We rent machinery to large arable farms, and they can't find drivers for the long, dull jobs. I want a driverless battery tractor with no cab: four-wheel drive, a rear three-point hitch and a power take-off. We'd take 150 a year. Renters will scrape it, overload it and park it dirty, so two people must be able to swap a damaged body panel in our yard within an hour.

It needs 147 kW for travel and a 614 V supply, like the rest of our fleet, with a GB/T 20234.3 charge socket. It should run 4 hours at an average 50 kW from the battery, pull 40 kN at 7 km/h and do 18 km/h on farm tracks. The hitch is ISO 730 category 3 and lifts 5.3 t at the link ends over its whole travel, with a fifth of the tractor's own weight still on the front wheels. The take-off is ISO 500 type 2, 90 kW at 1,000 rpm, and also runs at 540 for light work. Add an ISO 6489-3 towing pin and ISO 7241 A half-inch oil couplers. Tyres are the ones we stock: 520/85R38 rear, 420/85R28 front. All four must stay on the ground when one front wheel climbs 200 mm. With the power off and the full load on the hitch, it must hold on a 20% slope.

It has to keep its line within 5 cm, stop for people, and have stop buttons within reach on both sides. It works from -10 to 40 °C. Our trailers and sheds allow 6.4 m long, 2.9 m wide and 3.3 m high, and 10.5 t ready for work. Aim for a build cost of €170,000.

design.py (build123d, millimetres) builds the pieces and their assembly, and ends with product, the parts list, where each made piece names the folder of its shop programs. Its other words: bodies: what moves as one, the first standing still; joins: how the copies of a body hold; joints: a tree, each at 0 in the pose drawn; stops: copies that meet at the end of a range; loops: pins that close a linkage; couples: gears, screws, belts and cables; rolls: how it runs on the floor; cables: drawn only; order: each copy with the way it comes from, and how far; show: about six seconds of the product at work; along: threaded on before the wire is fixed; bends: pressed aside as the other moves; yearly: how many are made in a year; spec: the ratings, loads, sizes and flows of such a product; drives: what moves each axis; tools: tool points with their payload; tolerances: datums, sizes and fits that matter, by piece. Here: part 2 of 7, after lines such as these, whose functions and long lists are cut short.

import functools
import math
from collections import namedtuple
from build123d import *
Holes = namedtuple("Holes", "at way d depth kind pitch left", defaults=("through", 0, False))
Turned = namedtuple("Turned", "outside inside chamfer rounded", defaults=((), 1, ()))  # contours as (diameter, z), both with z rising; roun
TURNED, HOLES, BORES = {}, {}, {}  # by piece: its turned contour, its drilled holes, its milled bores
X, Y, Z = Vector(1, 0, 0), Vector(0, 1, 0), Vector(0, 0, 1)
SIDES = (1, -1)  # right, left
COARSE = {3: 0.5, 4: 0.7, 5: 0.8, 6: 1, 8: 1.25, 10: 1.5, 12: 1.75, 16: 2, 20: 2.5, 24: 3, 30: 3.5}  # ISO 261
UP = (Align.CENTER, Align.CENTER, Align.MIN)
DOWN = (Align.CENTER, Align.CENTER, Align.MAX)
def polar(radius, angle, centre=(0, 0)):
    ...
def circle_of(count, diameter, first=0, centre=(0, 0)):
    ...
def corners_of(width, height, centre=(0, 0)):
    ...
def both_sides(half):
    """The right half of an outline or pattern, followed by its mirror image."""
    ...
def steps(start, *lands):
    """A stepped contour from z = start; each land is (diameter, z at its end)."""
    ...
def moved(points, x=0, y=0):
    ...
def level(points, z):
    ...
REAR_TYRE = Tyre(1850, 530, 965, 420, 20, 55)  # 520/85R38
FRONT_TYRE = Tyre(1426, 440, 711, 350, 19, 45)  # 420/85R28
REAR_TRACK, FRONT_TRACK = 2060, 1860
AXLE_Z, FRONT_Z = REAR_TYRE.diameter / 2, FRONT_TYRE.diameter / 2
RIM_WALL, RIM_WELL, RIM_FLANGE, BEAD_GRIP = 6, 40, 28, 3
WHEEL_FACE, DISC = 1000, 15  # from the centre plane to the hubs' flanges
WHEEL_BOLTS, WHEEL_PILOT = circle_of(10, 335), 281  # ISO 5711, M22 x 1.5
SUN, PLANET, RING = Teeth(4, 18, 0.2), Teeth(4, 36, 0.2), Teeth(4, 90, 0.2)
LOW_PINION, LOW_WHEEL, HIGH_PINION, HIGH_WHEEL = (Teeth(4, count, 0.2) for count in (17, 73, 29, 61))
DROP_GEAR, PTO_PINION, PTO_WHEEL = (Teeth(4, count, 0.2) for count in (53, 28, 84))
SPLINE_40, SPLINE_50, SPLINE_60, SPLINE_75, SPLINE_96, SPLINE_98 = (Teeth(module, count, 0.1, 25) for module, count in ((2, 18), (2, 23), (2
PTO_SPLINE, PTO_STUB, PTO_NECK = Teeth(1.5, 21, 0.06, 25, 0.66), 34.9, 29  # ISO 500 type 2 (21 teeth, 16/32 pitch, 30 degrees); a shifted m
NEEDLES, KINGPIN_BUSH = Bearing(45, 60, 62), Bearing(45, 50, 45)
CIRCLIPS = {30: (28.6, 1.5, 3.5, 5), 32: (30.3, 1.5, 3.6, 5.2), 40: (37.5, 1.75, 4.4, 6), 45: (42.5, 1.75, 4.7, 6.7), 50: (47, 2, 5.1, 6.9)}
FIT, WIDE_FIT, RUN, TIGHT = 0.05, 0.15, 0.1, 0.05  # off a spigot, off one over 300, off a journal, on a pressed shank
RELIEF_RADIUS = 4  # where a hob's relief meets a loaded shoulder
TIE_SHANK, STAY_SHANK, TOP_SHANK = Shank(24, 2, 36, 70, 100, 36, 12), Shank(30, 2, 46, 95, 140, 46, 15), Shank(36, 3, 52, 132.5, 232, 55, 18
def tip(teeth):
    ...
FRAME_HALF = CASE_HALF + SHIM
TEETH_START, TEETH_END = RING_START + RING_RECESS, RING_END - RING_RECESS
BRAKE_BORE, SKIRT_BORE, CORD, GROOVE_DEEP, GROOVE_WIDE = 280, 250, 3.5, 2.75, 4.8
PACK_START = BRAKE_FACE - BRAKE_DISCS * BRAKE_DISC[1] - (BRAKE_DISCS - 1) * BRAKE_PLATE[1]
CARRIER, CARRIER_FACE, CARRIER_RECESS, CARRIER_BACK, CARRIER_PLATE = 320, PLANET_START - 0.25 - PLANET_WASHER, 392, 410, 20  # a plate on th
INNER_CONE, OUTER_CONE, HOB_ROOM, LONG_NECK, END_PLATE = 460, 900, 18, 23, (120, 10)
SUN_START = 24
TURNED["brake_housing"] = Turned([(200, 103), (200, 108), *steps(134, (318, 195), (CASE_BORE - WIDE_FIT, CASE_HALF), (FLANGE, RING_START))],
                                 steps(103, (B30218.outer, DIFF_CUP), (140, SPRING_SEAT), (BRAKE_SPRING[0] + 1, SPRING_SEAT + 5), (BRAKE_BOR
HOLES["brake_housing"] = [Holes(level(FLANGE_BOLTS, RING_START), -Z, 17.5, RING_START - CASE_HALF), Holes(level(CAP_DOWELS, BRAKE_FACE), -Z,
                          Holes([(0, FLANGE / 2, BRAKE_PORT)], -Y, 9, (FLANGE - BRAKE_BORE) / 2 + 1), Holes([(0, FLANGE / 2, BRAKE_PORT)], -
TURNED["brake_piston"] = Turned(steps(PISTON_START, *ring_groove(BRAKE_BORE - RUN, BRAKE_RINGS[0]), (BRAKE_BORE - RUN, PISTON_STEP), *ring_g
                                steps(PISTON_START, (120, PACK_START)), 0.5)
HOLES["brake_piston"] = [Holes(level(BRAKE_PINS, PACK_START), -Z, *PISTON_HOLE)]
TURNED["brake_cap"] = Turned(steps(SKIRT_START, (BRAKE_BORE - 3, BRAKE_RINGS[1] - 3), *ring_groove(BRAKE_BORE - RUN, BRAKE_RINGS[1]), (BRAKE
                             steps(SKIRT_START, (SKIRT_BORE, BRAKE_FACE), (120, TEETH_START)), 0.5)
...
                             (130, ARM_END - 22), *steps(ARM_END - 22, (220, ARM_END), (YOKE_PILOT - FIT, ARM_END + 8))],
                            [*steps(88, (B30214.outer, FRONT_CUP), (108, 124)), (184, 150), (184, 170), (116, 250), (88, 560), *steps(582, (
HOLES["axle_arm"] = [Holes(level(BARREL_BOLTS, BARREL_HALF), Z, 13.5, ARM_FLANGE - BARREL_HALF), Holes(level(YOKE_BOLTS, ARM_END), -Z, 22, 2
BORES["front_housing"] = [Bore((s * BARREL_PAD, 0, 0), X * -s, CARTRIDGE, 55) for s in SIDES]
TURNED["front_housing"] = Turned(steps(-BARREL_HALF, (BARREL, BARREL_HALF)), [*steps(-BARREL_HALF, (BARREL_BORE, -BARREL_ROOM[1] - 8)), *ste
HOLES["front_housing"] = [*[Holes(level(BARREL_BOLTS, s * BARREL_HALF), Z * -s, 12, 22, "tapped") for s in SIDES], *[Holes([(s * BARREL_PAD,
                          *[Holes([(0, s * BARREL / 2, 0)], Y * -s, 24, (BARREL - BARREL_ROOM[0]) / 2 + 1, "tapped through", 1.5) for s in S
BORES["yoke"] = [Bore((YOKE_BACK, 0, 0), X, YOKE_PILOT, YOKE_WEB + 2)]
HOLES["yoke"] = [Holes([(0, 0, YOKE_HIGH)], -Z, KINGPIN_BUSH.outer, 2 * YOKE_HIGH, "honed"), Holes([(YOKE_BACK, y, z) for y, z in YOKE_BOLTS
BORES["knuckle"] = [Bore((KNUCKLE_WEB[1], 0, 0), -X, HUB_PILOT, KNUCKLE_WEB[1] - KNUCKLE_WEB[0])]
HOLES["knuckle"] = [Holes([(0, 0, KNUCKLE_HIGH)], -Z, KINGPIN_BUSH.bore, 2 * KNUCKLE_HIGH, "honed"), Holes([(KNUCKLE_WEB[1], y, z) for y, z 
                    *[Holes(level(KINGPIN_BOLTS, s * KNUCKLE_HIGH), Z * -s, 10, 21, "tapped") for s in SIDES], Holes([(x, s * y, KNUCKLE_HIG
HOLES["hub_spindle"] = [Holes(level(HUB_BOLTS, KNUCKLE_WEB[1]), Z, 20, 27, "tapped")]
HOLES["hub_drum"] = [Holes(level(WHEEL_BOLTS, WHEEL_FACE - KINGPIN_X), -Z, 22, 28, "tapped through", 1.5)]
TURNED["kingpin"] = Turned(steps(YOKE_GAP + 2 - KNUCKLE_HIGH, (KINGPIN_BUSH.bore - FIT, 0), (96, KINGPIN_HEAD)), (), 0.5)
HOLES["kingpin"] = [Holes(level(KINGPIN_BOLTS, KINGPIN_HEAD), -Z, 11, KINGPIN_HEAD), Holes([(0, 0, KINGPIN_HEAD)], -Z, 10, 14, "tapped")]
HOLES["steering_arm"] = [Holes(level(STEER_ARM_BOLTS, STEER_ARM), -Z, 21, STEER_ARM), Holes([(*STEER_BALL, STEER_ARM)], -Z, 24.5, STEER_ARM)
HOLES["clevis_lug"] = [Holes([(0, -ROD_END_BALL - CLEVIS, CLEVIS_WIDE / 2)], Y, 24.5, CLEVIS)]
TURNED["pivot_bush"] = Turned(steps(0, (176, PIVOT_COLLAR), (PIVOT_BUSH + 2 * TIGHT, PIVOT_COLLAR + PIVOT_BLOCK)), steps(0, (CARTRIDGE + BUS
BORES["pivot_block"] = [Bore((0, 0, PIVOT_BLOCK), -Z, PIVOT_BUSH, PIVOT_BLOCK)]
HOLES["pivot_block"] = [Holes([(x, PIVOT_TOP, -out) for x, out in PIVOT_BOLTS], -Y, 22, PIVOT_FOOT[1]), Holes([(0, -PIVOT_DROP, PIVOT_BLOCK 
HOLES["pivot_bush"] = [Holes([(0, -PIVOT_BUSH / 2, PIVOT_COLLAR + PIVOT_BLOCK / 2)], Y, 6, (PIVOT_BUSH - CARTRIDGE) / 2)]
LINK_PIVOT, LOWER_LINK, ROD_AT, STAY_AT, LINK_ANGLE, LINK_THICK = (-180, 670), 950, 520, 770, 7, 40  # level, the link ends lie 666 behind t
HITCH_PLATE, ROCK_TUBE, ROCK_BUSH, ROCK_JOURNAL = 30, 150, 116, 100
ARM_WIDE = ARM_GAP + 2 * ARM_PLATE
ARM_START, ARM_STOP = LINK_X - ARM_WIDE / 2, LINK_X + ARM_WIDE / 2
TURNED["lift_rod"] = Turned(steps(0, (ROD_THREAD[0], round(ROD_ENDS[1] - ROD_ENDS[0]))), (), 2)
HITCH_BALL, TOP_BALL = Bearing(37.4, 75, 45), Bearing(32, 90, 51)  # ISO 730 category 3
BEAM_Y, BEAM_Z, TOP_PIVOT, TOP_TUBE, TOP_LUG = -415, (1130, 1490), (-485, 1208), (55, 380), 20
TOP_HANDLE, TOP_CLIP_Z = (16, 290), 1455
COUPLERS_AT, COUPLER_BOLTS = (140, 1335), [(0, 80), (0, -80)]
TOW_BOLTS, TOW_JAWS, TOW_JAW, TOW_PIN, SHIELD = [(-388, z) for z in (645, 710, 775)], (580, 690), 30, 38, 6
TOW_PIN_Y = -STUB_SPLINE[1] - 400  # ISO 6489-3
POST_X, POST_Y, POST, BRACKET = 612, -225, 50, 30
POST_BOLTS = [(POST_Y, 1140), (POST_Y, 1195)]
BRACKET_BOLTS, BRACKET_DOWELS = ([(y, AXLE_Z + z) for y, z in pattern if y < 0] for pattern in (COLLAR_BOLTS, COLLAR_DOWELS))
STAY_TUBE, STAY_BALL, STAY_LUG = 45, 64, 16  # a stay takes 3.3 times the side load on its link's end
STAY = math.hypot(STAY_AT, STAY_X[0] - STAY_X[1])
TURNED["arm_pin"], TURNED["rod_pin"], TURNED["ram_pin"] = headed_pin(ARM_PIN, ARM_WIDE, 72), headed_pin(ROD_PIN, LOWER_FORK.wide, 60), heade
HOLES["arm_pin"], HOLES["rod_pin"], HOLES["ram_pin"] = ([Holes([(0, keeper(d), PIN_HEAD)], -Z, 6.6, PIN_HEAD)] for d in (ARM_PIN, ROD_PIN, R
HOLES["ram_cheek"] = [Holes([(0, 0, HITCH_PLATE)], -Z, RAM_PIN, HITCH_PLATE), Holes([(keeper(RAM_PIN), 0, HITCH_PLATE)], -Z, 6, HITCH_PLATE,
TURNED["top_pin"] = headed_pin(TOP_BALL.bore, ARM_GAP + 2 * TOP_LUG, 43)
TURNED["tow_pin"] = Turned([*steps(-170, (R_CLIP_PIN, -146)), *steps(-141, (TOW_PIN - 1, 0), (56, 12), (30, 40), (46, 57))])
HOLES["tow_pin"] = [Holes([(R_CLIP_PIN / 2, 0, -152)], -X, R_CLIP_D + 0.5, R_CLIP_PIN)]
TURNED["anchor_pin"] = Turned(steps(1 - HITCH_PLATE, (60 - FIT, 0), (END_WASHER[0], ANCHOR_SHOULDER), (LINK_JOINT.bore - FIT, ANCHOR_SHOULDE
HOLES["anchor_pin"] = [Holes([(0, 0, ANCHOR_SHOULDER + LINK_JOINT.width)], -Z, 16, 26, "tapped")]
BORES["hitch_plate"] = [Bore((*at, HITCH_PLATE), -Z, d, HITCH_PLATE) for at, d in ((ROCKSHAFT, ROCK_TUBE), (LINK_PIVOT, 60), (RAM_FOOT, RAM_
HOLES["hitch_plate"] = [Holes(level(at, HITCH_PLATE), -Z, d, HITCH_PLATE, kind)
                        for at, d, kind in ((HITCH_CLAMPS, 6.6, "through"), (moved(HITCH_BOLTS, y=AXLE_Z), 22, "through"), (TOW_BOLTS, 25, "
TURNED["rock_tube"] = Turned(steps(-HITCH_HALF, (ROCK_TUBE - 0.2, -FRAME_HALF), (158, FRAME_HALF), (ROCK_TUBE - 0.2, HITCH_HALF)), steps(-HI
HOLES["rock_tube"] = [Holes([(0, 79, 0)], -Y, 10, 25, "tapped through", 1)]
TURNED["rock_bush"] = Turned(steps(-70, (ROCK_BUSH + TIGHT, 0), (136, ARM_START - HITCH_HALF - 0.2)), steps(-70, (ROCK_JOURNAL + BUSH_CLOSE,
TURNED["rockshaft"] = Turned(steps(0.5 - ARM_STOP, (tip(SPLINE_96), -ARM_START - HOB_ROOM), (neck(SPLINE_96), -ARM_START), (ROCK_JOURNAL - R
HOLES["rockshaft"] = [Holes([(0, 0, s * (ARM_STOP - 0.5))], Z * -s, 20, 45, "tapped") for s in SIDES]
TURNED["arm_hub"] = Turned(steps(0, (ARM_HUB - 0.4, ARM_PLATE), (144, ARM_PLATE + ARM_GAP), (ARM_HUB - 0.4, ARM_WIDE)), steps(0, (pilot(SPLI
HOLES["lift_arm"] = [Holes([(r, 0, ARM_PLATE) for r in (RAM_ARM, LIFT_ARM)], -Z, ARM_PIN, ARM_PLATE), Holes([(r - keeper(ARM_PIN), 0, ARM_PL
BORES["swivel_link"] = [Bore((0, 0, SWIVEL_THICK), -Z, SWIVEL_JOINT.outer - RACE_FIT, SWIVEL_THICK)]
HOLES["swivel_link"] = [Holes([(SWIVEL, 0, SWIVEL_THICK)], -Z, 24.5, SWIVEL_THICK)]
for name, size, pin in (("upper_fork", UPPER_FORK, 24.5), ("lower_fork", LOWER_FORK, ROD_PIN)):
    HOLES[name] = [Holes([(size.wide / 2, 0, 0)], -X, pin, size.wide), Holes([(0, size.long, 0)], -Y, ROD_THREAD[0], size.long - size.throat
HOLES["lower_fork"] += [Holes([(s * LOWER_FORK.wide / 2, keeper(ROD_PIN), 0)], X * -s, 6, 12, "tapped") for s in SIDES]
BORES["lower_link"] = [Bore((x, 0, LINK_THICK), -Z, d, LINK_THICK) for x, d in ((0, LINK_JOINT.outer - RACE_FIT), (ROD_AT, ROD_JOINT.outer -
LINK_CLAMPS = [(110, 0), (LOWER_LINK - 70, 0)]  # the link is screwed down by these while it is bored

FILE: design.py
HOLES["lower_link"] = [Holes(level(LINK_CLAMPS, LINK_THICK), -Z, 6.6, LINK_THICK), Holes([(STAY_AT, 0, LINK_THICK)], -Z, 30.5, LINK_THICK)]
TAPPED_TUBES = {"stay_tube": (STAY_TUBE, round(STAY, 1) - 2 * STAY_SHANK.free), "tie_rod": (TIE_TUBE, TIE_ROD - 2 * TIE_SHANK.free), "top_tube": TOP_TUBE}  # diameter, length
for name, shank, depth in (("stay_tube", STAY_SHANK, 80), ("tie_rod", TIE_SHANK, 60), ("top_tube", TOP_SHANK, 125)):  # turnbuckles: the upper end has a left-hand thread
    HOLES[name] = [Holes([(0, 0, s * TAPPED_TUBES[name][1] / 2)], Z * -s, shank.d, depth, "tapped", shank.pitch, s > 0) for s in SIDES]
HOLES["top_tube"].append(Holes([(TOP_TUBE[0] / 2, 0, 0)], -X, TOP_HANDLE[0], TOP_TUBE[0]))
HOLES["stay_tube"].append(Holes([(STAY_TUBE / 2, 0, 0)], -X, 12.5, STAY_TUBE))  # for a tommy bar
HOLES["top_lug"] = [Holes([(0, 0, TOP_LUG)], -Z, TOP_BALL.bore, TOP_LUG)]
HOLES["hitch_beam"] = [Holes(level(both_sides(moved(COUPLER_BOLTS, *COUPLERS_AT)) + [(0, TOP_CLIP_Z)], HITCH_PLATE), -Z, 8, 16, "tapped")]
HOLES["tow_pad"] = [Holes(level(TOW_BOLTS, HITCH_PLATE), -Z, 24, HITCH_PLATE, "tapped through")]
HOLES["tow_jaw"] = [Holes([(0, TOW_PIN_Y, TOW_JAW)], -Z, TOW_PIN, TOW_JAW)]
HOLES["axle_bracket"] = [Holes(level(at, BRACKET), -Z, d, BRACKET, kind) for at, d, kind in ((BRACKET_BOLTS, 17.5, "through"), ([LINK_PIVOT], 30.5, "through"), (POST_BOLTS, 12, "tapped through"), (BRACKET_DOWELS, 20, "reamed"))]
HOLES["stay_lug"] = [Holes([(0, -STAY_BALL - STAY_LUG, CLEVIS_WIDE / 2)], Y, 30.5, STAY_LUG)]

SKIN = 6
BELT = 1925  # lower edge of the top shell
SEAM = 8
SIDE_LEAN = 0.075  # of the shell's straight side band
SHELL_ROWS = [  # y, half width, top of the side band, shoulder set in, shoulder set down, crown
    (-900, 1168, 2110, 170, 5, 2325), (-450, 1168, 2125, 200, 5, 2425), (100, 1168, 2130, 215, 0, 2476), (520, 1168, 2130, 215, 0, 2482),
    (1000, 1095, 2170, 170, 5, 2498), (1500, 955, 2270, 75, 5, 2536), (2000, 865, 2310, 35, 5, 2545),
    (2600, 820, 2240, 55, 20, 2495), (3400, 770, 2105, 85, 20, 2340), (4250, 690, 2010, 90, 15, 2095)]
TAIL_END, HOOD_END = 570, 2200  # seams of the top shell
TAIL_Y, TAIL_LEAN, TAIL_EDGE = -795, 8, 40
FACET_ROOT, FACET_YAW = (470, 90), 15  # each lamp lies on a flat that starts here, in the tail's plan
TAIL_CORNER = (365, 0, 320)
NOSE_Y, NOSE_LEAN, CHIN_LEAN, NOSE_RADIUS, NOSE_EDGE = 4120, 22, 8, 1500, 80
FLANK_TOP, FLANK_BOTTOM, FLANK_TUCK = BELT - SEAM, 740, 120
REAR_ARCH, FRONT_ARCH = 1010, 920
DOOR_Y = (1290, HOOD_END)
QUARTER_START, WING_END, CHIN = 440, 3700, 1300
GRILLE_SLOT, GRILLE_LEVELS = (620, 34), range(1400, 1800, 62)
HEADLAMP_AT = (470, 1760)
TRIM_PROUD, TRIM_HALF, TRIM_CREASE, TRIM_CORNER, TRIM_RISE, TRIM_START = 26, 1272, 2010, 200, 7, 490
TRIM_ROOF = 27  # slope of its top
TRIM_BLOCK = (440, 30)
# Tail lamp, in its flat: outward from the root, up from the lower edge, corner radius
LAMP_OUTLINE = [(22, 130, 14), (665, 142, 45), (680, 255, 70), (585, 348, 90), (135, 364, 75)]
LENS_OUTLINE = [(128, 158, 30), (612, 166, 35), (618, 312, 45), (150, 272, 55)]
LAMP_BACK, LAMP_LIP, LAMP_WALL, SURROUND_HIGH, LENS_HIGH = 10, 9, 3, 16, 30
LAMP_CENTRE, LAMP_SCREWS = (375, 216), [(85, 166), (640, 225), (330, 325)]
LAMP_BOARD, LAMP_BOARD_HOLES, LAMP_LEAD, LAMP_PLUG = (380, 60), [(-170, 0), (0, 0), (170, 0)], (460, 270), (460, 216)  # the lead comes in above the board
LEDS, LED_PITCH, FLUTE_RADIUS, FLUTE_HIGH, FLUTE_ENDS = 8, 44, 20, 3, (205, 240)  # the lens has an upright flute over each column of LEDs
HOLES["lamp_back"] = [Holes(level(LAMP_SCREWS, LAMP_BACK), -Z, 3.8, LAMP_BACK), Holes(level(moved(LAMP_BOARD_HOLES, *LAMP_CENTRE), LAMP_BACK), -Z, 2.3, LAMP_BACK)]

# ---- Bought cases: length, width, height, glands along one long side and on the lid
Case = namedtuple("Case", "long wide high glands finned on_lid", defaults=(False, 0))
CASES = {"Travel inverter": Case(420, 250, 160, 6), "PTO inverter": Case(420, 250, 160, 6), "Pump controller": Case(280, 160, 110, 3, True), "DC converter": Case(280, 160, 110, 2, True),
         "High-voltage box": Case(480, 280, 200, 8), "Low-voltage box": Case(280, 280, 110, 15, on_lid=2), "Guidance computer": Case(240, 200, 80, 11, True), "Coolant pump": Case(130, 90, 100, 3),
         "Valve block": Case(420, 250, 130, 10), "Header tank": Case(220, 140, 200, 1), "Junction box": Case(260, 100, 80, 10, on_lid=4), "Radar": Case(110, 40, 80, 1), "Lidar": Case(110, 110, 40, 1),
         "Lube pump": Case(200, 140, 200, 3), "Main switch": Case(200, 90, 60, 2), "Horn": Case(90, 90, 70, 1)}
CASE_TOPS = {"Lidar": ((100, 55), (104, 72)), "Header tank": ((44, 12), (60, 32)), "Main switch": ((40, 10), (64, 34))}  # window, cap and knob: diameter, height
CASE_FOOT, CASE_EAR, GLAND = 6, 24, 22


def case_bolts(name):
    size = CASES[name]
    return corners_of(size.long + CASE_EAR, size.wide - 30) if size.wide > 150 else [(s * (size.long + CASE_EAR) / 2, 0) for s in SIDES]


def quarter_turn(points):
    return [(-y, x) for x, y in points]


# ---- Frame
RAIL, RAIL_START, RAIL_END, RAIL_TOP, RAIL_BOTTOM, RAIL_NARROW, RAIL_BENDS, RAIL_RADIUS = 15, 235, 3900, 1300, 690, 180, (2160, 2420), 45
RAIL_OUTLINE = [(RAIL_START, RAIL_BOTTOM, 15), (RAIL_BENDS[0] - 290, RAIL_BOTTOM, 60), (RAIL_BENDS[0] - 90, SADDLE_Z, 100), (RAIL_END, SADDLE_Z), (RAIL_END, RAIL_TOP), (RAIL_START, RAIL_TOP, 15)]
RAIL_PATH = [(RAIL_NARROW, RAIL_END), (RAIL_NARROW, RAIL_BENDS[1]), (FRAME_HALF, RAIL_BENDS[0]), (FRAME_HALF, RAIL_START)]
TERMINALS_Y, TERMINALS_Z, RAIL_WINDOW = (MOTOR_FACE + TRAVEL_MOTOR[1] / 2, MOTORS_END - PTO_MOTOR[1] / 2), 870, (300, 110, 50)
INVERTERS_AT, VALVES_AT, SWITCH_AT = [(1010, 1160), (1560, 1160)], (1560, 1160), (1980, 1150)  # the main switch is behind the right door, and the lube pump opposite it
BEARER, BEARER_HALF, NOSE_BEARER_HALF = (80, 60, 6), 635, 380
DECK_Z = RAIL_TOP + BEARER[1]
PACK, PACKS_Y, PACK_BOLTS, PACK_FOOT = (900, 820, 860), (740, 1710), corners_of(970, 680), 20
PACK_GLANDS, PACK_GLAND_UP = (-180, -100, -20, 60), 150
HOOPS_Y, NOSE_HOOP_Y, NOSE_POST_X = (1225, HOOD_END), 3600, 355
FOOT, FOOT_BOLTS = (140, 80, 10), [(-50, 0), (-90, 0)]  # from the post
SHELF_Y, SHELF_Z, SHELF_X, SHELF = (420, 1850), 720, {1: 620, -1: 710}, 8
SHELF_WEB, SHELF_RADIUS = FRAME_HALF + RAIL + SHELF, 9
SHELF_BOLTS = [(y, SHELF_Z + 55) for y in (460, 900, 1360, 1810)]
SHELF_CASES = {"Pump controller": (515, 1250), "DC converter": (515, 1640)}
BATTERY, BATTERIES_AT, CHASSIS_EARTH = (175, 260, 220), [(450, 590), (450, 880)], (320, 735)
BATTERY_BOLTS = [(s * (BATTERY[0] + CASE_EAR) / 2, 0) for s in SIDES]
TANK, TANK_AT, TANK_WALL, TANK_FOOT = (300, 440, 470), (-540, 1590), 3, (40, 510, 6)  # behind the left door; its filters lift out beside the pack
TANK_PATH, TANK_RADIUS = [(TANK[0] / 2, TANK_WALL - TANK[1] / 2), (TANK[0] / 2, TANK[1] / 2), (-TANK[0] / 2, TANK[1] / 2)], 4
TANK_PLATE = (TANK[0] + 10, TANK[1] + 10, 6)
TANK_BOLTS, TANK_BOSSES = corners_of(220, 480), [(-60, y) for y in (0, 130, -130)]  # filler, return, suction
PUMP_AT, PUMP_UP, PUMP_BOLTS = (-470, 640), 120, corners_of(240, 220)
DECK_Y, DECK = (2400, 3540), 8
DECK_CASES, COOLANT_PUMPS = {"Junction box": (0, 2720), "Header tank": (0, 3020), "Horn": (0, 3450)}, both_sides([(100, 3280)])
PIVOT_Y = BARREL_PAD + JOURNAL_START + PIVOT_COLLAR + PIVOT_BLOCK  # from the axle to the outer face of each block
SADDLE_HALF = PIVOT_Y + PIVOT_FOOT[0] + 10
SADDLE_WEB, SADDLE_WEB_TOP, SADDLE_DRAIN = 10, 1215, 24  # a web at each end of the saddle takes its twist into the rails; the sensors' leads pass over it
SHEAR_PLATE, SHEAR_WINDOW = (2 * (FRAME_HALF + 7), 580, 8), (220, 180, 40)  # under each pack, it braces the rails sideways; the travel motor's flange rises into one window, and the mounts are reached through the other
MOUNT, MOUNT_HOLE, MOUNT_SLEEVE, MOUNT_WASHER = (44, 16), 32, (20, 13), (44, 13.5, 4)  # the motors' tail lies in rubber, so that the frame can flex without straining them
MOUNT_LONG, BULKHEAD_Y = 2 * MOUNT[1] + RAIL, MOTORS_END + MOUNT[1]
RETURN_HOSE, HOSE_NOTCH = (170, 1265), 40  # the gear oil comes back from the cooler under the shear plates, through a notch in the bulkhead
NOSE_PLATE, NOSE_Z, BRACKET_PLATE = 20, 1040, (1170, 250)
NOSE_BOLTS, BRACKET_Y, BRACKET_TOP = corners_of(480, 170, (0, NOSE_Z)), RAIL_END + 2 * NOSE_PLATE, NOSE_Z + BRACKET_PLATE[1] / 2
BUMPER, BUMPER_Y, BUMPER_Z, BUMPER_ARM_X = (80, 80, 4, REAR_TRACK + REAR_TYRE.width), 4430, 600, 270  # its contact edge spans both wheel tracks
# Suitcase weights hang on the bracket plate, so that the front axle keeps a fifth of the tractor's weight under the full hitch load
WEIGHTS, WEIGHT_THICK, WEIGHT_BOLT = 7, 40, (200, -150)  # a side; from the plate's upper front edge
WEIGHT_OUTLINE = [(0, 0), (0, -390, 40), (400, -390, 80), (400, 50, 120), (-55, 50, 25), (-55, -45, 10), (-NOSE_PLATE - 2, -45), (-NOSE_PLATE - 2, 0)]
SENSOR_SHELF_Z, SENSOR_SHELF, SENSOR_WAY = 1150, 10, (110, BRACKET_Y + 35)
SENSORS_AT = {"Lidar": (0, 4330), "Radar": (0, 4395)}  # the lidar stands on the shelf, and the radar hangs under it, out of its beams

RADIATOR, RADIATOR_Z, RADIATOR_PORTS, FAN = (640, 480, 70), 1630, corners_of(560, 360), 430
RADIATOR_BOLTS = corners_of(2 * NOSE_POST_X, 180, (0, RADIATOR_Z - 90))
COOLER_POST, COOLER_POSTS, COOLER_TRAY, COOLER_Y, COOLER_BOLTS = (60, 60, 4, 400), both_sides([(150, 2430)]), (520, 180), 2420, corners_of(480, 150)
COOLER_Z, COOLER_PORTS = RAIL_TOP + DECK + COOLER_POST[3], [(x, -205) for x in (170, 210, 250, 290)]  # gear oil out and in, hydraulic oil in and out
HOLES["cooler_tray"] = [Holes(level(COOLER_BOLTS, DECK), -Z, 8, DECK, "tapped through")]
RAIL_HOLES = [(moved(RAIL_BOLTS, y=AXLE_Z), 22, "through"), (SHELF_BOLTS, 12, "tapped through"),
              ([p for at in INVERTERS_AT for p in moved(case_bolts("Travel inverter"), *at)] + moved(case_bolts("Main switch"), *SWITCH_AT), 8, "tapped through"), (moved(RAIL_DOWELS, y=AXLE_Z), SHEAR_DOWEL, "reamed")]
for s, hand in zip(SIDES, ("right", "left")):
    HOLES[hand + "_rail"] = [Holes([(s * (FRAME_HALF + RAIL), y, z) for y, z in pattern], X * -s, d, RAIL, kind) for pattern, d, kind in RAIL_HOLES]
HOLES["right_shelf"] = [Holes(level([p for name, at in SHELF_CASES.items() for p in moved(quarter_turn(case_bolts(name)), *at)] + [p for at in BATTERIES_AT for p in moved(BATTERY_BOLTS, *at)] + [CHASSIS_EARTH], SHELF_Z), -Z, 8, SHELF, "tapped through")]
HOLES["left_shelf"] = [Holes(level(moved(TANK_BOLTS, *TANK_AT) + moved(PUMP_BOLTS, *PUMP_AT), SHELF_Z), -Z, 8, SHELF, "tapped through")]
HOLES["pack_bearer"] = [Holes([(s * PACK_BOLTS[0][0], 0, BEARER[1]) for s in SIDES], -Z, 17.5, BEARER[2])]
for name, x in (("hoop_bearer", POST_X), ("nose_bearer", NOSE_POST_X)):
    HOLES[name] = [Holes(level(both_sides(moved(FOOT_BOLTS, x)), BEARER[1]), -Z, 13.5, BEARER[2])]
HOLES["saddle"] = [Holes([(x, s * (PIVOT_Y + out), SADDLE) for x, out in PIVOT_BOLTS for s in SIDES], -Z, 20, SADDLE, "tapped through")]
HOLES["nose_plate"] = [Holes(level(NOSE_BOLTS, NOSE_PLATE), -Z, 20, NOSE_PLATE, "tapped through")]
HOLES["sensor_shelf"] = [Holes(level([p for name, at in SENSORS_AT.items() for p in moved(case_bolts(name), *at)], SENSOR_SHELF), -Z, 8, SENSOR_SHELF, "tapped through")]
TURNED["tank_boss"] = Turned(steps(-6, (44.6, 0), (56, 14)), steps(-6, (31, 14)), 0.5)
HOLES["tank_boss"] = [Holes([(0, 0, 14)], -Z, 33, 20, "tapped through", 2)]

# ---- Body frame under the skin
HOOP_WALL, HOOP_BEND, POST_ACCESS = 4, 150, 20  # the posts' bolts pass through the outer wall and clamp the inner one
RIVET_WALL, RIVET_HEAD, PANEL_GAP = 3, 1.5, 2  # blind rivet nuts: the hole is this much over the thread; the heads of M8 and M10
RIVET_NUTS = {8: (16, RIVET_HEAD, 15.5), 10: (19, PANEL_GAP, 18.5)}  # head, its thickness, depth when set
HOOPS = {"rear_hoop": (POST_X, 1100, 2370), "middle_hoop": (POST_X, DECK_Z + FOOT[2], 2420), "nose_hoop": (NOSE_POST_X, DECK_Z + FOOT[2], BELT - 6)}  # x of the legs, foot, top
BELT_PLATE, BELT_Z, PLATE_INSET, WALL_X, INNER_WALL = 4, BELT - 6, 11, POST_X + POST / 2, 2
BELT_SPLIT, OUTRIGGER, OUTRIGGER_Z = HOOPS_Y[0] + POST, 8, 1400
TAB, TAB_REACH, PAD = (36, 50, 8), 32, (30, 8)  # a tab stands on a plate, and a rubber pad lies between it and the skin
MUDGUARD, MUDGUARD_RADIUS, MUDGUARD_ANGLES, MUDGUARD_EDGE = 3, 994, (-7, 85.5), ((1100, -130), (1262, 710))  # its outer edge: x, height above the axle
DOOR_OPEN, DOOR_HINGE, HINGE_TUBE, HINGE_PIN, HINGE_SHOULDER, DOOR_STOP, RIB = 80, (793, 2121), 25, 16, 12, 80, 6
RIBS_Z = (OUTRIGGER_Z + OUTRIGGER + 2, BELT_Z - RIB - 2.7)
SKIRT, SKIRT_DROP, SKIRT_POST = 6, 1075, (-10, 36)  # a stay hangs behind the low side panels; its upright part, outward from its screw's head
CAM, CAM_LONG, CAM_SQUARE, CAM_DEPTH = 4, 82, 8, SKIN + PAD[1] + TAB[2] + 1.5  # the latch's cam turns behind the quarter panel's foremost tab
CATCH, CATCH_AT, CATCH_SCREWS, HANDLE_AT = (30, 50, 16), (860, 1370), [(-4, -14), (-4, 14)], (1325, OUTRIGGER_Z + OUTRIGGER + TAB_REACH)
TAPPED_TUBES["hinge_bar"] = (HINGE_TUBE, RIBS_Z[1] + RIB - RIBS_Z[0])
HOLES["hinge_bar"] = [Holes([(0, 0, s * TAPPED_TUBES["hinge_bar"][1] / 2)], Z * -s, 12, 24, "tapped") for s in SIDES]
HOLES["hinge_outrigger"] = [Holes([(*DOOR_HINGE, OUTRIGGER)], -Z, HINGE_PIN + 0.5, OUTRIGGER), Holes([(*polar(DOOR_STOP, 180, DOOR_HINGE), OUTRIGGER)], -Z, 8.5, OUTRIGGER)]
HOLES["belt_plate"] = [Holes([(*DOOR_HINGE, BELT_PLATE)], -Z, HINGE_PIN + 0.5, BELT_PLATE)]
HOLES["catch_outrigger"] = [Holes(level(moved(CATCH_SCREWS, *CATCH_AT), OUTRIGGER), -Z, 6, OUTRIGGER, "tapped through")]
HOLES["skin_tab"] = [Holes([(0, 0, TAB[2])], -Z, 8, TAB[2], "tapped through")]
OVER, BELOW = (BELT_Z + BELT_PLATE, 1), (BELT_Z, -1)
LOW, DOOR_LOW, DOOR_HIGH = (OUTRIGGER_Z + OUTRIGGER, 1), (RIBS_Z[0] + RIB, 1), (RIBS_Z[1], -1)
# Each fixing: y, the face of a plate, and whether its tab stands on it (1), hangs from it (-1) or sits at the foot of a stay that hangs from it (0)
FIXINGS = {"tail shell": [(y, *OVER) for y in (-420, 20, 400)], "hood": [(y, *OVER) for y in (690, 1150, 2030)], "bonnet": [(y, *OVER) for y in (2290, 3000, 3700)],
           "quarter panel": [(620, *BELOW), (900, *BELOW), (1150, *BELOW), (1240, *LOW), (1193, BELT_Z, 0)], "wing": [(2290, *BELOW), (3000, *BELOW), (3640, *BELOW), (2255, *LOW), (3650, *LOW)],
           "nose panel": [(3750, *BELOW), (3750, *LOW)], "door": [(1380, *DOOR_HIGH), (2040, *DOOR_HIGH), (1380, *DOOR_LOW), (2040, *DOOR_LOW), (1460, RIBS_Z[1], 0), (1930, RIBS_Z[1], 0)]}
TRAY_Y, TRAY_Z, TRAY = (-195, 130), 1610, 4
TRAY_PATH, TRAY_RADIUS = [(TRAY_Y[1], TRAY_Z - 36), (TRAY_Y[1], TRAY_Z), (TRAY_Y[0], TRAY_Z), (TRAY_Y[0], TRAY_Z - 36)], 5
TRAY_CASES = {"High-voltage box": (340, -35), "Low-voltage box": (-420, -35), "Guidance computer": (-100, 10)}
BODY_EARTH = (60, 100)
RADAR_BRACKET, RADAR_DIP, RADAR_KNEE = (170, 8, 9), 35, (POST_Y - 55, HOOPS["rear_hoop"][2] - POST)  # width, sheet, bend radius; the rear radar looks down on the hitch through the tail shell
RADAR_PATH = [(POST_Y + POST / 2, RADAR_KNEE[1]), RADAR_KNEE, polar(110, 180 + RADAR_DIP, RADAR_KNEE)]
RADAR_SEAT = Plane((0, *polar(80, 180 + RADAR_DIP, RADAR_KNEE)), -X, (0, *polar(1, 90 + RADAR_DIP)))
HOLES["radar_bracket"] = [Holes([tuple(RADAR_SEAT.from_local_coords(at)) for at in case_bolts("Radar")], -RADAR_SEAT.z_dir, 8, RADAR_BRACKET[1], "tapped through")]
CONTROLLER_AT = (0, 2560)  # on the front deck
BOARD, BOARD_HOLE, BOARD_HOLES, BOARD_UP, PLUGS_Y = (140, 90, 1.6), 3.2, corners_of(130, 80) + both_sides([(22, -40)]), 8, -38
CONTROLLER, CONTROLLER_WALL, CONTROLLER_FLOOR, CONTROLLER_LID = (180, 130, 48), 12, 11, 3
GASKET, GASKET_FITTED = 2, 1.6
LID_SCREWS, CONTROLLER_BOLTS, CONTROLLER_GLANDS, GLAND_UP = corners_of(168, 118), [(s * (CONTROLLER[0] + CASE_EAR) / 2, 0) for s in SIDES], (-45, 0, 45), 28
HOLES["controller_case"] = [Holes(level(LID_SCREWS, CONTROLLER[2]), -Z, 4, 11, "tapped"), Holes(level(BOARD_HOLES, CONTROLLER_FLOOR), -Z, 3, 6.5, "tapped"), Holes(level(CONTROLLER_BOLTS, CASE_FOOT), -Z, 9, CASE_FOOT),
                            Holes([(x, -CONTROLLER[1] / 2, GLAND_UP) for x in CONTROLLER_GLANDS], Y, 20, CONTROLLER_WALL, "tapped through", 1.5)]
HOLES["front_deck"] = [Holes(level([p for name, at in DECK_CASES.items() for p in moved(case_bolts(name), *at)] + moved(CONTROLLER_BOLTS, *CONTROLLER_AT)
                                   + [p for at in COOLANT_PUMPS for p in moved(quarter_turn(case_bolts("Coolant pump")), *at)], DECK), -Z, 8, DECK, "tapped through")]
HOLES["rear_tray"] = [Holes(level([p for name, at in TRAY_CASES.items() for p in moved(case_bolts(name), *at)], TRAY_Z), -Z, 8 + RIVET_WALL, TRAY), Holes([(*BODY_EARTH, TRAY_Z)], -Z, 9, TRAY)]

# ---- Rear panel
PANEL, PANEL_Y = 3, POST_Y - POST / 2
PANEL_OUTLINE = [(330, 1590, 25), (545, 1285, 25), (545, 1100, 4), (WALL_X - 1, 1100, 4), (WALL_X - 1, BELT_Z - 1)]
PANEL_SCREWS = both_sides([(POST_X, z) for z in (1235, 1485, 1735)])
INLET, INLET_AT, INLET_SCREWS = (218, 178, 34), (-79, 1716), corners_of(184, 144)
BLANK_AT, BLANK_HOLE = (250, 1660), 22  # a spare hole, shut by a plug
HOLES["charge_inlet"] = [Holes(level(INLET_SCREWS, 0), Z, 6, 12, "tapped")]
HOLES["rear_hoop"] = [Holes([(x, -POST / 2, z) for x, z in PANEL_SCREWS], Y, 10 + RIVET_WALL, HOOP_WALL),
                      *[Holes([(s * WALL_X, 0, z) for _, z in POST_BOLTS], X * -s, d, depth) for s in SIDES for d, depth in ((13.5, POST), (POST_ACCESS, HOOP_WALL))]]
HOLES["nose_hoop"] = [Holes([(x, POST / 2, z) for x, z in RADIATOR_BOLTS], -Y, 8 + RIVET_WALL, HOOP_WALL)]

# ---- Fittings that stand through the skin on a hollow M22 x 1.5 stud: panel, then x, y on the roof or y, z on the sides
STUD, SKIN_SEAL, GLUE_LINE = 22, 1.5, 0.1
SKIN_HOLE, SKIN_WASHER = 13, 22  # the panels slide under their washers as they grow and shrink
ROOF_FITTINGS = {"Rear camera": [("tail shell", 0, 300)], "Radio aerial": [("hood", -265, 620)], "Satellite antenna": [("hood", 0, 1100), ("bonnet", 0, 2900)],
                 "Stub aerial": [("hood", 280, 1900), ("hood", -280, 1900)], "Front camera": [("bonnet", 0, 3750)]}
STOP_BUTTONS = {"wing": (2450, 1600), "quarter panel": (1170, 1600)}  # on each side, low enough for short people

# ---- Where teeth and splines lie on their pieces: teeth, from, to
HOBBED = {"sun_shaft": [(SPLINE_60, SUN_START, 92), (SUN, PACK_START - 6, TEETH_END - 1)], "planet": [(PLANET, 0, NEEDLES.width)],
          "axle_shaft": [(SPLINE_98, AXLE_ENDS[0], INNER_CONE - LONG_NECK), (SPLINE_98, OUTER_CONE + LONG_NECK, AXLE_ENDS[1])],
          "input_shaft": [(LOW_PINION, LOW_AT - 2, LOW_AT + GEAR_WIDE + 2), (HIGH_PINION, HIGH_AT - 2, HIGH_AT + GEAR_WIDE + 2), (SPLINE_50, MOTOR_FACE, INPUT_END)],
          "range_wheel": [(LOW_WHEEL, 0, GEAR_WIDE), (HIGH_WHEEL, GEAR_WIDE + FORK_GAP, RANGE_WIDE)], "drop_gear": [(DROP_GEAR, 0, DROP_WIDE)],
          "drop_shaft": [(SPLINE_50, DROP_AT + 0.5, DROP_END - HOB_ROOM), (SPLINE_50, GEARBOX_FACE + NOSE_END + HOB_ROOM, GEARBOX_FACE + NOSE_END + SLEEVE)],
          "pto_pinion": [(PTO_PINION, PTO_GEARS[0] - 2, PTO_GEARS[1] + 2)], "pto_wheel": [(PTO_WHEEL, *PTO_GEARS)], "pto_shaft": [(SPLINE_75, *PTO_CONES), (PTO_SPLINE, STUB_SPLINE[0] - 2, STUB_SPLINE[1])],
          "rockshaft": [(SPLINE_96, 0.5 - ARM_STOP, -ARM_START - HOB_ROOM), (SPLINE_96, ARM_START + HOB_ROOM, ARM_STOP - 0.5)]}
BROACHED = {"ring_gear": (RING, TEETH_START, TEETH_END), "carrier": (SPLINE_98, CARRIER_RECESS, INNER_CONE), "wheel_hub": (SPLINE_98, OUTER_CONE, WHEEL_FACE),
            "range_wheel": (SPLINE_50, 0, RANGE_WIDE), "drop_gear": (SPLINE_50, 0, DROP_END - DROP_AT),
            "pto_wheel": (SPLINE_75, *PTO_CONES), "arm_hub": (SPLINE_96, 0, ARM_WIDE)}


# ======== Sketches and features that many pieces share
def outline(points):
    """A face through corners (x, y) or (x, y, radius)."""
    with BuildSketch() as sketch:
        Polygon(*[p[:2] for p in points], align=None)
        for x, y, radius in (p for p in points if len(p) > 2 and p[2]):
            fillet(sketch.vertices().sort_by_distance((x, y, 0))[0], radius)
    face = sketch.sketch.face()
    return face if face.normal_at().Z > 0 else -face


def grown(face, amount):
    return Face(face.outer_wire().offset_2d(amount)) if amount else face


def crosswise(x):
    """The plane of a side view at x: its sketch coordinates are y and z."""
    return Plane.YZ.offset(x)


def flipped(point, side=-1):
    x, y, z = point
    return Vector(side * x, y, z)


def facing(origin, way, x_dir=None):
    """A place whose z points along way; its y points up where it can."""
    way = Vector(way).normalized()
    return Plane(origin, x_dir or (Z.cross(way) if abs(way.Z) < 0.9 else X - way * way.X), way).location


def disc(diameter, bore=0):
    with BuildSketch() as sketch:
        Circle(diameter / 2)
        if bore:
            Circle(bore / 2, mode=Mode.SUBTRACT)
    return sketch.sketch.face()


def pierced(face, *patterns):
    """The face with round holes; each pattern is (points, diameter)."""
    with BuildSketch() as sketch:
        add(face)
        for points, diameter in patterns:
            with Locations(*points):
                Circle(diameter / 2, mode=Mode.SUBTRACT)
    return sketch.sketch.faces().sort_by(SortBy.AREA)[-1]


def oblong(width, height, radius=0, centre=(0, 0)):
    return outline([(centre[0] + i * width / 2, centre[1] + j * height / 2, radius) for i, j in ((1, 1), (-1, 1), (-1, -1), (1, -1))])


def lever(length, big, small):
    """Two circles along x, joined by their tangents."""
    angle = math.degrees(math.acos((big - small) / length))
    a, b, c, d = polar(big, angle), polar(big, -angle), polar(small, -angle, (length, 0)), polar(small, angle, (length, 0))
    return Face(Wire([Edge.make_three_point_arc(a, (-big, 0), b), Edge.make_line(b, c), Edge.make_three_point_arc(c, (length + small, 0), d), Edge.make_line(d, a)]))


def strip(path, thickness, radius):
    """The section of bent sheet that lies to the left of path; radius is the inner one."""
    points = [Vector(p) for p in path]
    ways = [(b - a).normalized() for a, b in zip(points, points[1:])]
    near, far = [], []
    for point, a, b in zip(points, ways[:1] + ways, ways + ways[-1:]):
        turn, other = a.cross(b).Z, point + Z.cross(a + b) * (thickness / (1 + a.dot(b)))
        near.append((point.X, point.Y, radius + thickness * (turn > 0) if abs(turn) > 1e-9 else 0))
        far.append((other.X, other.Y, radius + thickness * (turn < 0) if abs(turn) > 1e-9 else 0))
    return outline(near + far[::-1])


def half_section(shape):
    """The corners (radius, z) of a turned piece, with a lead-in chamfer on each square outer corner."""
    outside, inside = [(d / 2, z) for d, z in shape.outside], [(d / 2, z) for d, z in shape.inside]
    if not inside or inside[-1][1] < outside[-1][1]:
        inside += [(0, (inside or outside[:1])[-1][1]), (0, outside[-1][1])]
    points = [Vector(p) for p in dict.fromkeys(outside + inside[::-1])]
    corners = []
    for before, point, after in zip(points[-1:] + points, points, points[1:] + points[:1]):
        a, b = (point - before).normalized(), (after - point).normalized()
        square = point.X > 0 and a.cross(b).Z > 0.999 and min((point - before).length, (after - point).length) > 2.05 * shape.chamfer > 0
        corners += [point - a * shape.chamfer, point + b * shape.chamfer] if square else [point]
    return [(p.X, p.Y) for p in corners]


def section(outside, inside=(), chamfer=1, rounded=()):
    return Plane.XZ * outline([(r, z, RELIEF_RADIUS * ((2 * r, z) in rounded)) for r, z in half_section(Turned(outside, inside, chamfer))])


@functools.cache
def toothed(teeth, inner=False):
    """An involute wheel with a tooth on +x, or the hole that such teeth run in."""
    m, angle = teeth.module, math.radians(teeth.angle)
    pitch = m * teeth.count / 2
    base = pitch * math.cos(angle)
    low, high = (pitch - m, pitch + (1.25 if teeth.angle == 20 else 1.1) * m) if inner else (pitch - 1.25 * m, pitch + 1.1 * m)
    low, high, thick = low + teeth.shift * m, high + teeth.shift * m, m * (math.pi / 2 + 2 * teeth.shift * math.tan(angle))
    involute = lambda a: math.tan(a) - a
    half = lambda r: math.degrees((thick + (teeth.backlash if inner else -teeth.backlash)) / (2 * pitch) + involute(angle) - involute(math.acos(min(base / r, 1))))
    foot = max(low, base)
    spread = math.degrees(0.33 * m / low) * (foot - low > 0.3 * m)  # of the fillet that the hob leaves under the base circle
    radii, edges = (foot, 0.45 * foot + 0.55 * high, high), []
    for k in range(teeth.count):
        at, on = 360 * k / teeth.count, 360 * (k + 1) / teeth.count
        for s in SIDES:
            edges.append(Edge.make_three_point_arc(*[polar(r, at + s * half(r)) for r in radii]))
            if spread:
                edges.append(Edge.make_three_point_arc(*[polar(low + (foot - low) * up, at + s * (half(foot) + spread * out)) for up, out in ((0, 1), (0.31, 0.3), (1, 0))]))
            elif foot > low:
                edges.append(Edge.make_line(polar(low, at + s * half(foot)), polar(foot, at + s * half(foot))))
        edges += [Edge.make_line(polar(high, at - half(high)), polar(high, at + half(high))), Edge.make_line(polar(low, at + half(foot) + spread), polar(low, on - half(foot) - spread))]
    face = Face(Wire(edges))
    return face if face.normal_at().Z > 0 else -face


def cut_teeth(name):
    """The piece's hobbed teeth and broached hole."""
    for teeth, start, end in HOBBED.get(name, ()):
        gaps = Face(Wire.make_circle(tip(teeth) / 2 + teeth.module), [toothed(teeth).outer_wire()])
        extrude(Pos(0, 0, start) * gaps, end - start, dir=Z, mode=Mode.SUBTRACT)
    if name in BROACHED:
        teeth, start, end = BROACHED[name]
        extrude(Pos(0, 0, start) * toothed(teeth, True), end - start, dir=Z, mode=Mode.SUBTRACT)


def pitch_of(holes):
    return holes.pitch or COARSE[holes.d]


def before_reaming(diameter):
    """The stock drill that goes ahead of a reamer."""
    return diameter - (0.2 if diameter <= 13 else 0.5)


def drill(sets):
    """Cuts sets of holes into the part in hand. A blind thread has three pitches of tap drill under it."""
    for holes in sets:
        contour = steps(-0.5, (holes.d, holes.depth + 0.5 * (holes.kind != "tapped")))
        if holes.kind == "countersunk":
            contour[:1] = [(2 * holes.d + 1, -0.5), (holes.d, holes.d / 2)]
        if holes.kind == "dowel":
            core, deep = before_reaming(holes.d), holes.depth + 0.5
            contour += [(core, deep), (0, deep + 0.3 * core)]
        if holes.kind == "tapped":
            core, deep = holes.d - pitch_of(holes), holes.depth + 3 * pitch_of(holes)
            contour += [*steps(holes.depth, (core, deep)), (0, deep + 0.3 * core)]
        cutter = Solid.revolve(section(contour, (), 0), 360, Axis.Z)
        add([facing(at, holes.way) * cutter for at in holes.at], mode=Mode.SUBTRACT)


def bore(seats):
    """Cuts bores, each with a lead-in."""
    for seat in seats:
        cutter = Solid.revolve(section([(seat.d + 4, -1), (seat.d, 1), (seat.d, seat.depth)], (), 0), 360, Axis.Z)
        add(facing(seat.at, seat.way) * cutter, mode=Mode.SUBTRACT)


def turned(name):
    """A revolved contour, then its teeth, bores and holes."""
    with BuildPart() as piece:
        revolve(section(*TURNED[name]), Axis.Z)
        cut_teeth(name)
        bore(BORES.get(name, ()))
        drill(HOLES.get(name, ()))
    return piece.part


def plate(face, thickness, name=None):
    """An extruded outline, then its bores and holes."""
    with BuildPart() as piece:
        extrude(face, thickness, dir=Z)
        bore(BORES.get(name, ()))
        drill(HOLES.get(name, ()))
    return piece.part


def round_part(outside, inside=(), chamfer=0.5):
    with BuildPart() as piece:
        revolve(section(outside, inside, chamfer), Axis.Z)
    return piece.part


def left_hand(right):
    with BuildPart() as left:
        mirror(right, Plane.YZ)
    return left.part

# ======== Standard parts
HEXAGONS = {6: (10, 4, 5.2), 8: (13, 5.3, 6.8), 10: (16, 6.4, 8.4), 12: (18, 7.5, 10.8), 16: (24, 10, 14.8), 20: (30, 12.5, 18), 24: (36, 15, 21.5), 30: (46, 18.7, 24.3)}  # flats, head, nut
KEYS = {6: 5, 8: 6, 10: 8, 12: 10, 16: 14, 20: 17}


def hexagon(flats):
    return outline(circle_of(6, flats / math.cos(math.radians(30))))


@functools.cache
def fastener(standard):
    kind, size = standard.split()
    d, length = (float(n) for n in size.lstrip("M").split("x"))
    with BuildPart() as screw:
        revolve(section([(0.2 * d if kind == "TAPPING" else d - 1.2, -length), (d, (0.8 * d if kind == "TAPPING" else 0.6) - length), (d, 0)], (), 0), Axis.Z)
        if kind in ("ISO4014", "ISO4017"):
            extrude(hexagon(HEXAGONS[d][0]), HEXAGONS[d][1])
        elif kind == "ISO4762":
            Cylinder(10 / 2 if d == 6 else 13 / 2 if d == 8 else 16 / 2 if d == 10 else 0.75 * d, d, align=UP)
            extrude(Pos(0, 0, d) * hexagon(KEYS[d]), -0.55 * d, mode=Mode.SUBTRACT)
        elif kind == "ISO10642":
            revolve(section([(d, -0.62 * d), (2.24 * d, 0)], (), 0), Axis.Z)
            extrude(hexagon(KEYS[d] - 2), -0.4 * d, mode=Mode.SUBTRACT)
        elif kind == "ISO7380":
            revolve(section([(1.75 * d, 0), (1.75 * d, 0.08 * d), (1.59 * d, 0.22 * d), (0.72 * d, 0.55 * d)], (), 0), Axis.Z)
            extrude(Pos(0, 0, 0.55 * d) * hexagon(0.6 * d), -0.33 * d, mode=Mode.SUBTRACT)
        else:
            head, high = {3: (5.6, 2.4), 4: (8, 3.1), 2.9: (5.5, 2.4), 4.8: (9.1, 4)}[d]
            revolve(section([(head, 0), (head, high / 2), (0.62 * head, high)], (), 0), Axis.Z)
            for wide, long in ((0.2 * d, d), (d, 0.2 * d)):
                extrude(Pos(0, 0, high) * oblong(wide, long), -high / 2, mode=Mode.SUBTRACT)
    return screw.part


def nut(d, flats, high, collar=0):
    with BuildPart() as piece:
        extrude(pierced(hexagon(flats), ([(0, 0)], d)), high)
        if collar:
            extrude(Pos(0, 0, high) * disc(0.94 * flats, d), collar)
    return piece.part


def make_wheel_bolt():
    with BuildPart() as bolt:
        revolve(section(steps(-45, (22, 0), (46, 5))), Axis.Z)
        extrude(hexagon(32), 24)
    return bolt.part


def make_hinge_screw():
    with BuildPart() as screw:
        revolve(section(steps(-HINGE_SHOULDER - 18, (12, -HINGE_SHOULDER), (HINGE_PIN - FIT, 0), (24, 11)), (), 0.5), Axis.Z)
        extrude(Pos(0, 0, 11) * hexagon(8), -6, mode=Mode.SUBTRACT)
    return screw.part


def make_oil_plug():
    with BuildPart() as plug:
        revolve(section(steps(-14, (24, 0), (30, 5)), (), 0.5), Axis.Z)
        extrude(Pos(0, 0, 5) * hexagon(12), -8, mode=Mode.SUBTRACT)
    return plug.part


def make_drain_plug():
    with BuildPart() as plug:
        revolve(section(steps(-12, (24, 0)), (), 0.5), Axis.Z)
        extrude(hexagon(12), -6, mode=Mode.SUBTRACT)
    return plug.part


def make_breather():
    with BuildPart() as plug:
        revolve(section(steps(-14, (24, 14), (32, 28)), (), 0.5), Axis.Z)
        extrude(hexagon(32), 9)
    return plug.part


def dowel(d, length):
    return round_part(steps(0, (d, length)), (), 1)


def elbow(d):
    """A union on a taper stud, which seals in its thread; the outlet points along x."""
    with BuildPart() as union:
        revolve(section(steps(-d / 2 - 2, (d, 4)), (), 0.5), Axis.Z)
        extrude(Pos(0, 0, 4) * oblong(d + 2, d + 2, 3), d + 6)
        extrude(Plane.YZ * Pos(0, d / 2 + 8) * disc(d), 1.5 * d)
    return union.part


def make_grease_nipple():
    with BuildPart() as nipple:
        revolve(section([(8.8, -5.5), (10, -4.9), (10, 3), (6, 3), (4.9, 4.4), (4.9, 5.8), (6.5, 6.8), (6.5, 7.9), (3.2, 10.5)], (), 0), Axis.Z)
        extrude(Rot(0, 0, 30) * hexagon(11), 3)
        extrude(Pos(0, 0, 10.5) * disc(2), -0.5, mode=Mode.SUBTRACT)
        with Locations((0, 0, 9.6)):
            Sphere(0.9)  # the ball that closes it
        extrude(Pos(0, 0, 3) * disc(2.5), -8.5, mode=Mode.SUBTRACT)
    return nipple.part


def rivet_nut(d):  # as set; the bulge behind the sheet is left out
    head, high, deep = RIVET_NUTS[d]
    return round_part(steps(-deep, (d + RIVET_WALL, 0), (head, high)), steps(-deep, (d, d - deep), (d + 1, high)), 0)


def lock_nut(d):
    flats, _, high = HEXAGONS[d]
    return nut(d, flats, high, 0.3 * d)


def make_board_standoff():
    with BuildPart() as standoff:
        extrude(hexagon(5.5), BOARD_UP)
        Cylinder(1.5, 5, align=DOWN)
        extrude(Pos(0, 0, BOARD_UP) * disc(3), -6, mode=Mode.SUBTRACT)
    return standoff.part


def raceway(size, z):
    return size.outer - (size.outer - size.bore) * (0.42 - 0.32 * z / size.width), z


def cup(size):
    """A taper roller bearing's outer ring, its back on z = 0."""
    return round_part(steps(0, (size.outer, 0.78 * size.width)), [raceway(size, 0), raceway(size, 0.78 * size.width)], 1)


def cone(size):
    """Its inner ring with the set of rollers, its back at the bearing's full width."""
    rib, w = size.bore + 0.4 * (size.outer - size.bore), size.width
    rollers = [(d - 0.1, z) for d, z in (raceway(size, 0.12 * w), raceway(size, 0.8 * w))]
    return round_part([*steps(0.08 * w, ((rib + size.bore) / 2, 0.2 * w)), *rollers, *steps(0.88 * w, (rib, w))], steps(0.08 * w, (size.bore, w)), 0.8)


def ball_ring(size, outer):
    """One ring of a deep groove ball bearing; the inner one carries the row of balls."""
    mean, land = (size.bore + size.outer) / 2, (size.outer - size.bore) / 5
    with BuildPart() as ring:
        revolve(section(steps(0, (size.outer if outer else mean - land, size.width)), steps(0, (mean + land if outer else size.bore, size.width))), Axis.Z)
        with Locations((0, 0, size.width / 2)):
            Torus(mean / 2, 0.7 * land + 0.1 * outer, mode=Mode.SUBTRACT if outer else Mode.ADD)
    return ring.part


def sleeve(size):
    return round_part(steps(0, (size.outer, size.width)), steps(0, (size.bore + FIT, size.width)))


def lip_seal(size):
    d, outer, w = size
    return round_part(steps(0, (outer, w)), [(d + 3, 0), (d, 0.35 * w), (d, 0.45 * w), (d + 4, 0.6 * w), (outer - 5, 0.6 * w), (outer - 5, w)])


def o_ring(seat):
    with BuildPart() as ring:
        Torus((seat - RUN) / 2 - GROOVE_DEEP + CORD / 2, CORD / 2)
    return ring.part


def circlip(shaft_size):
    groove, thickness, back, lug = CIRCLIPS[shaft_size]
    with BuildPart() as clip:
        with BuildSketch():
            with Locations((0, 0.2 * back)):
                Circle(groove / 2 + 0.8 * back)
            Rectangle(16, groove / 2 + lug - 1, align=(Align.CENTER, Align.MAX))
            Circle(groove / 2, mode=Mode.SUBTRACT)
            Rectangle(5.6, groove, align=(Align.CENTER, Align.MAX), mode=Mode.SUBTRACT)
            with Locations(*both_sides([(5.4, 3.5 - groove / 2 - lug)])):
                Circle(1.25, mode=Mode.SUBTRACT)
        extrude(amount=thickness)
    return clip.part


def ball(bore_size, diameter, width):
    """The ball of a spherical bearing, on its middle; where it is wider than round, it has a collar at each end."""
    with BuildPart() as piece:
        Sphere(diameter / 2)
        Cylinder(bore_size / 2 + 2.5, width)
        extrude(disc(2 * diameter, bore_size), width / 2, both=True, mode=Mode.INTERSECT)
    return piece.part


def joint_race(size):
    with BuildPart() as race:
        Cylinder(size.outer / 2, size.race)
        Sphere(size.sphere / 2 + RUN, mode=Mode.SUBTRACT)
    return race.part


def joint_ball(size):
    return ball(size.bore, size.sphere, size.width)


def make_hitch_ball():
    with BuildPart() as joint:
        add(ball(HITCH_BALL.bore, 64, HITCH_BALL.width))
        extrude(disc(HITCH_BALL.outer, 50), LINK_THICK / 2 - 1, both=True)
    return joint.part


def rod_end(eye, thick, shank, socket):
    """An eye on the origin, its pin along x and its threaded shank along z."""
    with BuildPart() as end:
        Sphere(eye / 2, rotation=(0, 90, 0))
        Box(thick, 2 * eye, 2 * eye, mode=Mode.INTERSECT)
        revolve(section([(0.7 * thick, 0.4 * eye), (shank.d, 0.55 * eye), (shank.d, shank.reach)]), Axis.Z)
        Sphere(socket / 2, rotation=(0, 90, 0), mode=Mode.SUBTRACT)
    return end.part


def make_tie_rod_end():
    return rod_end(62, 22, TIE_SHANK, 42 + 2 * RUN)


def make_stay_end():
    return rod_end(80, 25, STAY_SHANK, 54 + 2 * RUN)


def thin_nut(shank):
    return nut(shank.d, shank.flats, shank.nut)


def make_top_link_end():
    with BuildPart() as end:
        add(rod_end(TOP_BALL.outer, 40, TOP_SHANK, 56))
        add(Rot(0, 90, 0) * ball(TOP_BALL.bore, 64, TOP_BALL.width))
    return end.part


def make_sensor():
    """An M18 Hall sensor; its lock nut seats on z = 0."""
    with BuildPart() as sensor:
        revolve(section(steps(-PICKUP_REACH, (18, 20), (12, 34)), (), 0.5), Axis.Z)
        extrude(hexagon(24), 5)
    return sensor.part


# ======== Wheels
def tyre(size):
    """A hollow carcass with two staggered rows of curved lugs."""
    r, half, bead, heel = size.diameter / 2, size.width / 2, (size.bead - BEAD_GRIP) / 2, size.rim_width / 2
    base, bulge = r - size.lug_high, (r + bead) / 2
    with BuildPart() as rubber:
        for wall, curve, mode in ((0, ThreePointArc, Mode.ADD), (24, Polyline, Mode.SUBTRACT)):  # the air room is straight-sided
            with BuildSketch(Plane.XZ):
                with BuildLine():
                    for s in SIDES:
                        Polyline((bead - wall, 0), (bead - wall, s * (heel - wall)), (bead + RIM_FLANGE + 2, s * (heel - wall)))
                        curve((bead + RIM_FLANGE + 2, s * (heel - wall)), (bulge, s * (half - wall)), (base - 45 - wall, s * (half - 22 - wall)))
                    curve((base - 45 - wall, half - 22 - wall), (base - wall, 0), (base - 45 - wall, wall + 22 - half))
                make_face()
            revolve(axis=Axis.Z, mode=mode)
        lugs = []
        for s in SIDES:
            sections = []
            for across, sweep, thick in ((-0.07, 0, 62), (0.45, 0.5, 50), (0.95, 0.76, 46)):  # share of the half width, share of it swept back, width of the lug's face
                top, foot = r - 26 * max(across, 0) ** 2 - 0.5, base - 8 - 62 * across ** 2
                face = outline([(foot, -thick / 2 - 13), (top, -thick / 2), (top, thick / 2), (foot, thick / 2 + 13)])
                sections.append((Rot(0, 0, math.degrees(sweep * half / r)) * Pos(0, 0, s * across * half) * face).outer_wire())
            lug = Solid.make_loft(sections)
            lugs += [Rot(0, 0, 360 * (k + (s < 0) / 2) / size.lugs - 90) * lug for k in range(size.lugs)]
        add(lugs)
    return rubber.part


def make_rear_tyre():
    return tyre(REAR_TYRE)


def make_front_tyre():
    return tyre(FRONT_TYRE)


def rim(size):
    bead, heel = size.bead / 2, size.rim_width / 2
    tyre_side = [(bead - RIM_WELL, 100), (bead, 125), (bead, heel), (bead + RIM_FLANGE, heel)]
    open_side = [(bead + RIM_FLANGE, heel + 2 * RIM_WALL), (bead - RIM_WALL, heel + RIM_WALL), (bead - RIM_WALL, 128), (bead - RIM_WELL - RIM_WALL, 103)]
    with BuildPart() as steel:
        revolve(Plane.XZ * outline([(r, z) for z, r in both_sides([(z, r) for r, z in tyre_side + open_side])]), Axis.Z)
    return steel.part


def make_rear_rim():
    return rim(REAR_TYRE)


def make_front_rim():
    return rim(FRONT_TYRE)


def wheel_disc(size):
    diameter = size.bead - 2 * (RIM_WELL + RIM_WALL) - 0.4
    return plate(pierced(disc(diameter, WHEEL_PILOT + 0.2), (WHEEL_BOLTS, 24), (circle_of(5, (diameter + 410) / 2, 18), (diameter - 410) / 4)), DISC)


def make_rear_disc():
    return wheel_disc(REAR_TYRE)


def make_front_disc():
    return wheel_disc(FRONT_TYRE)
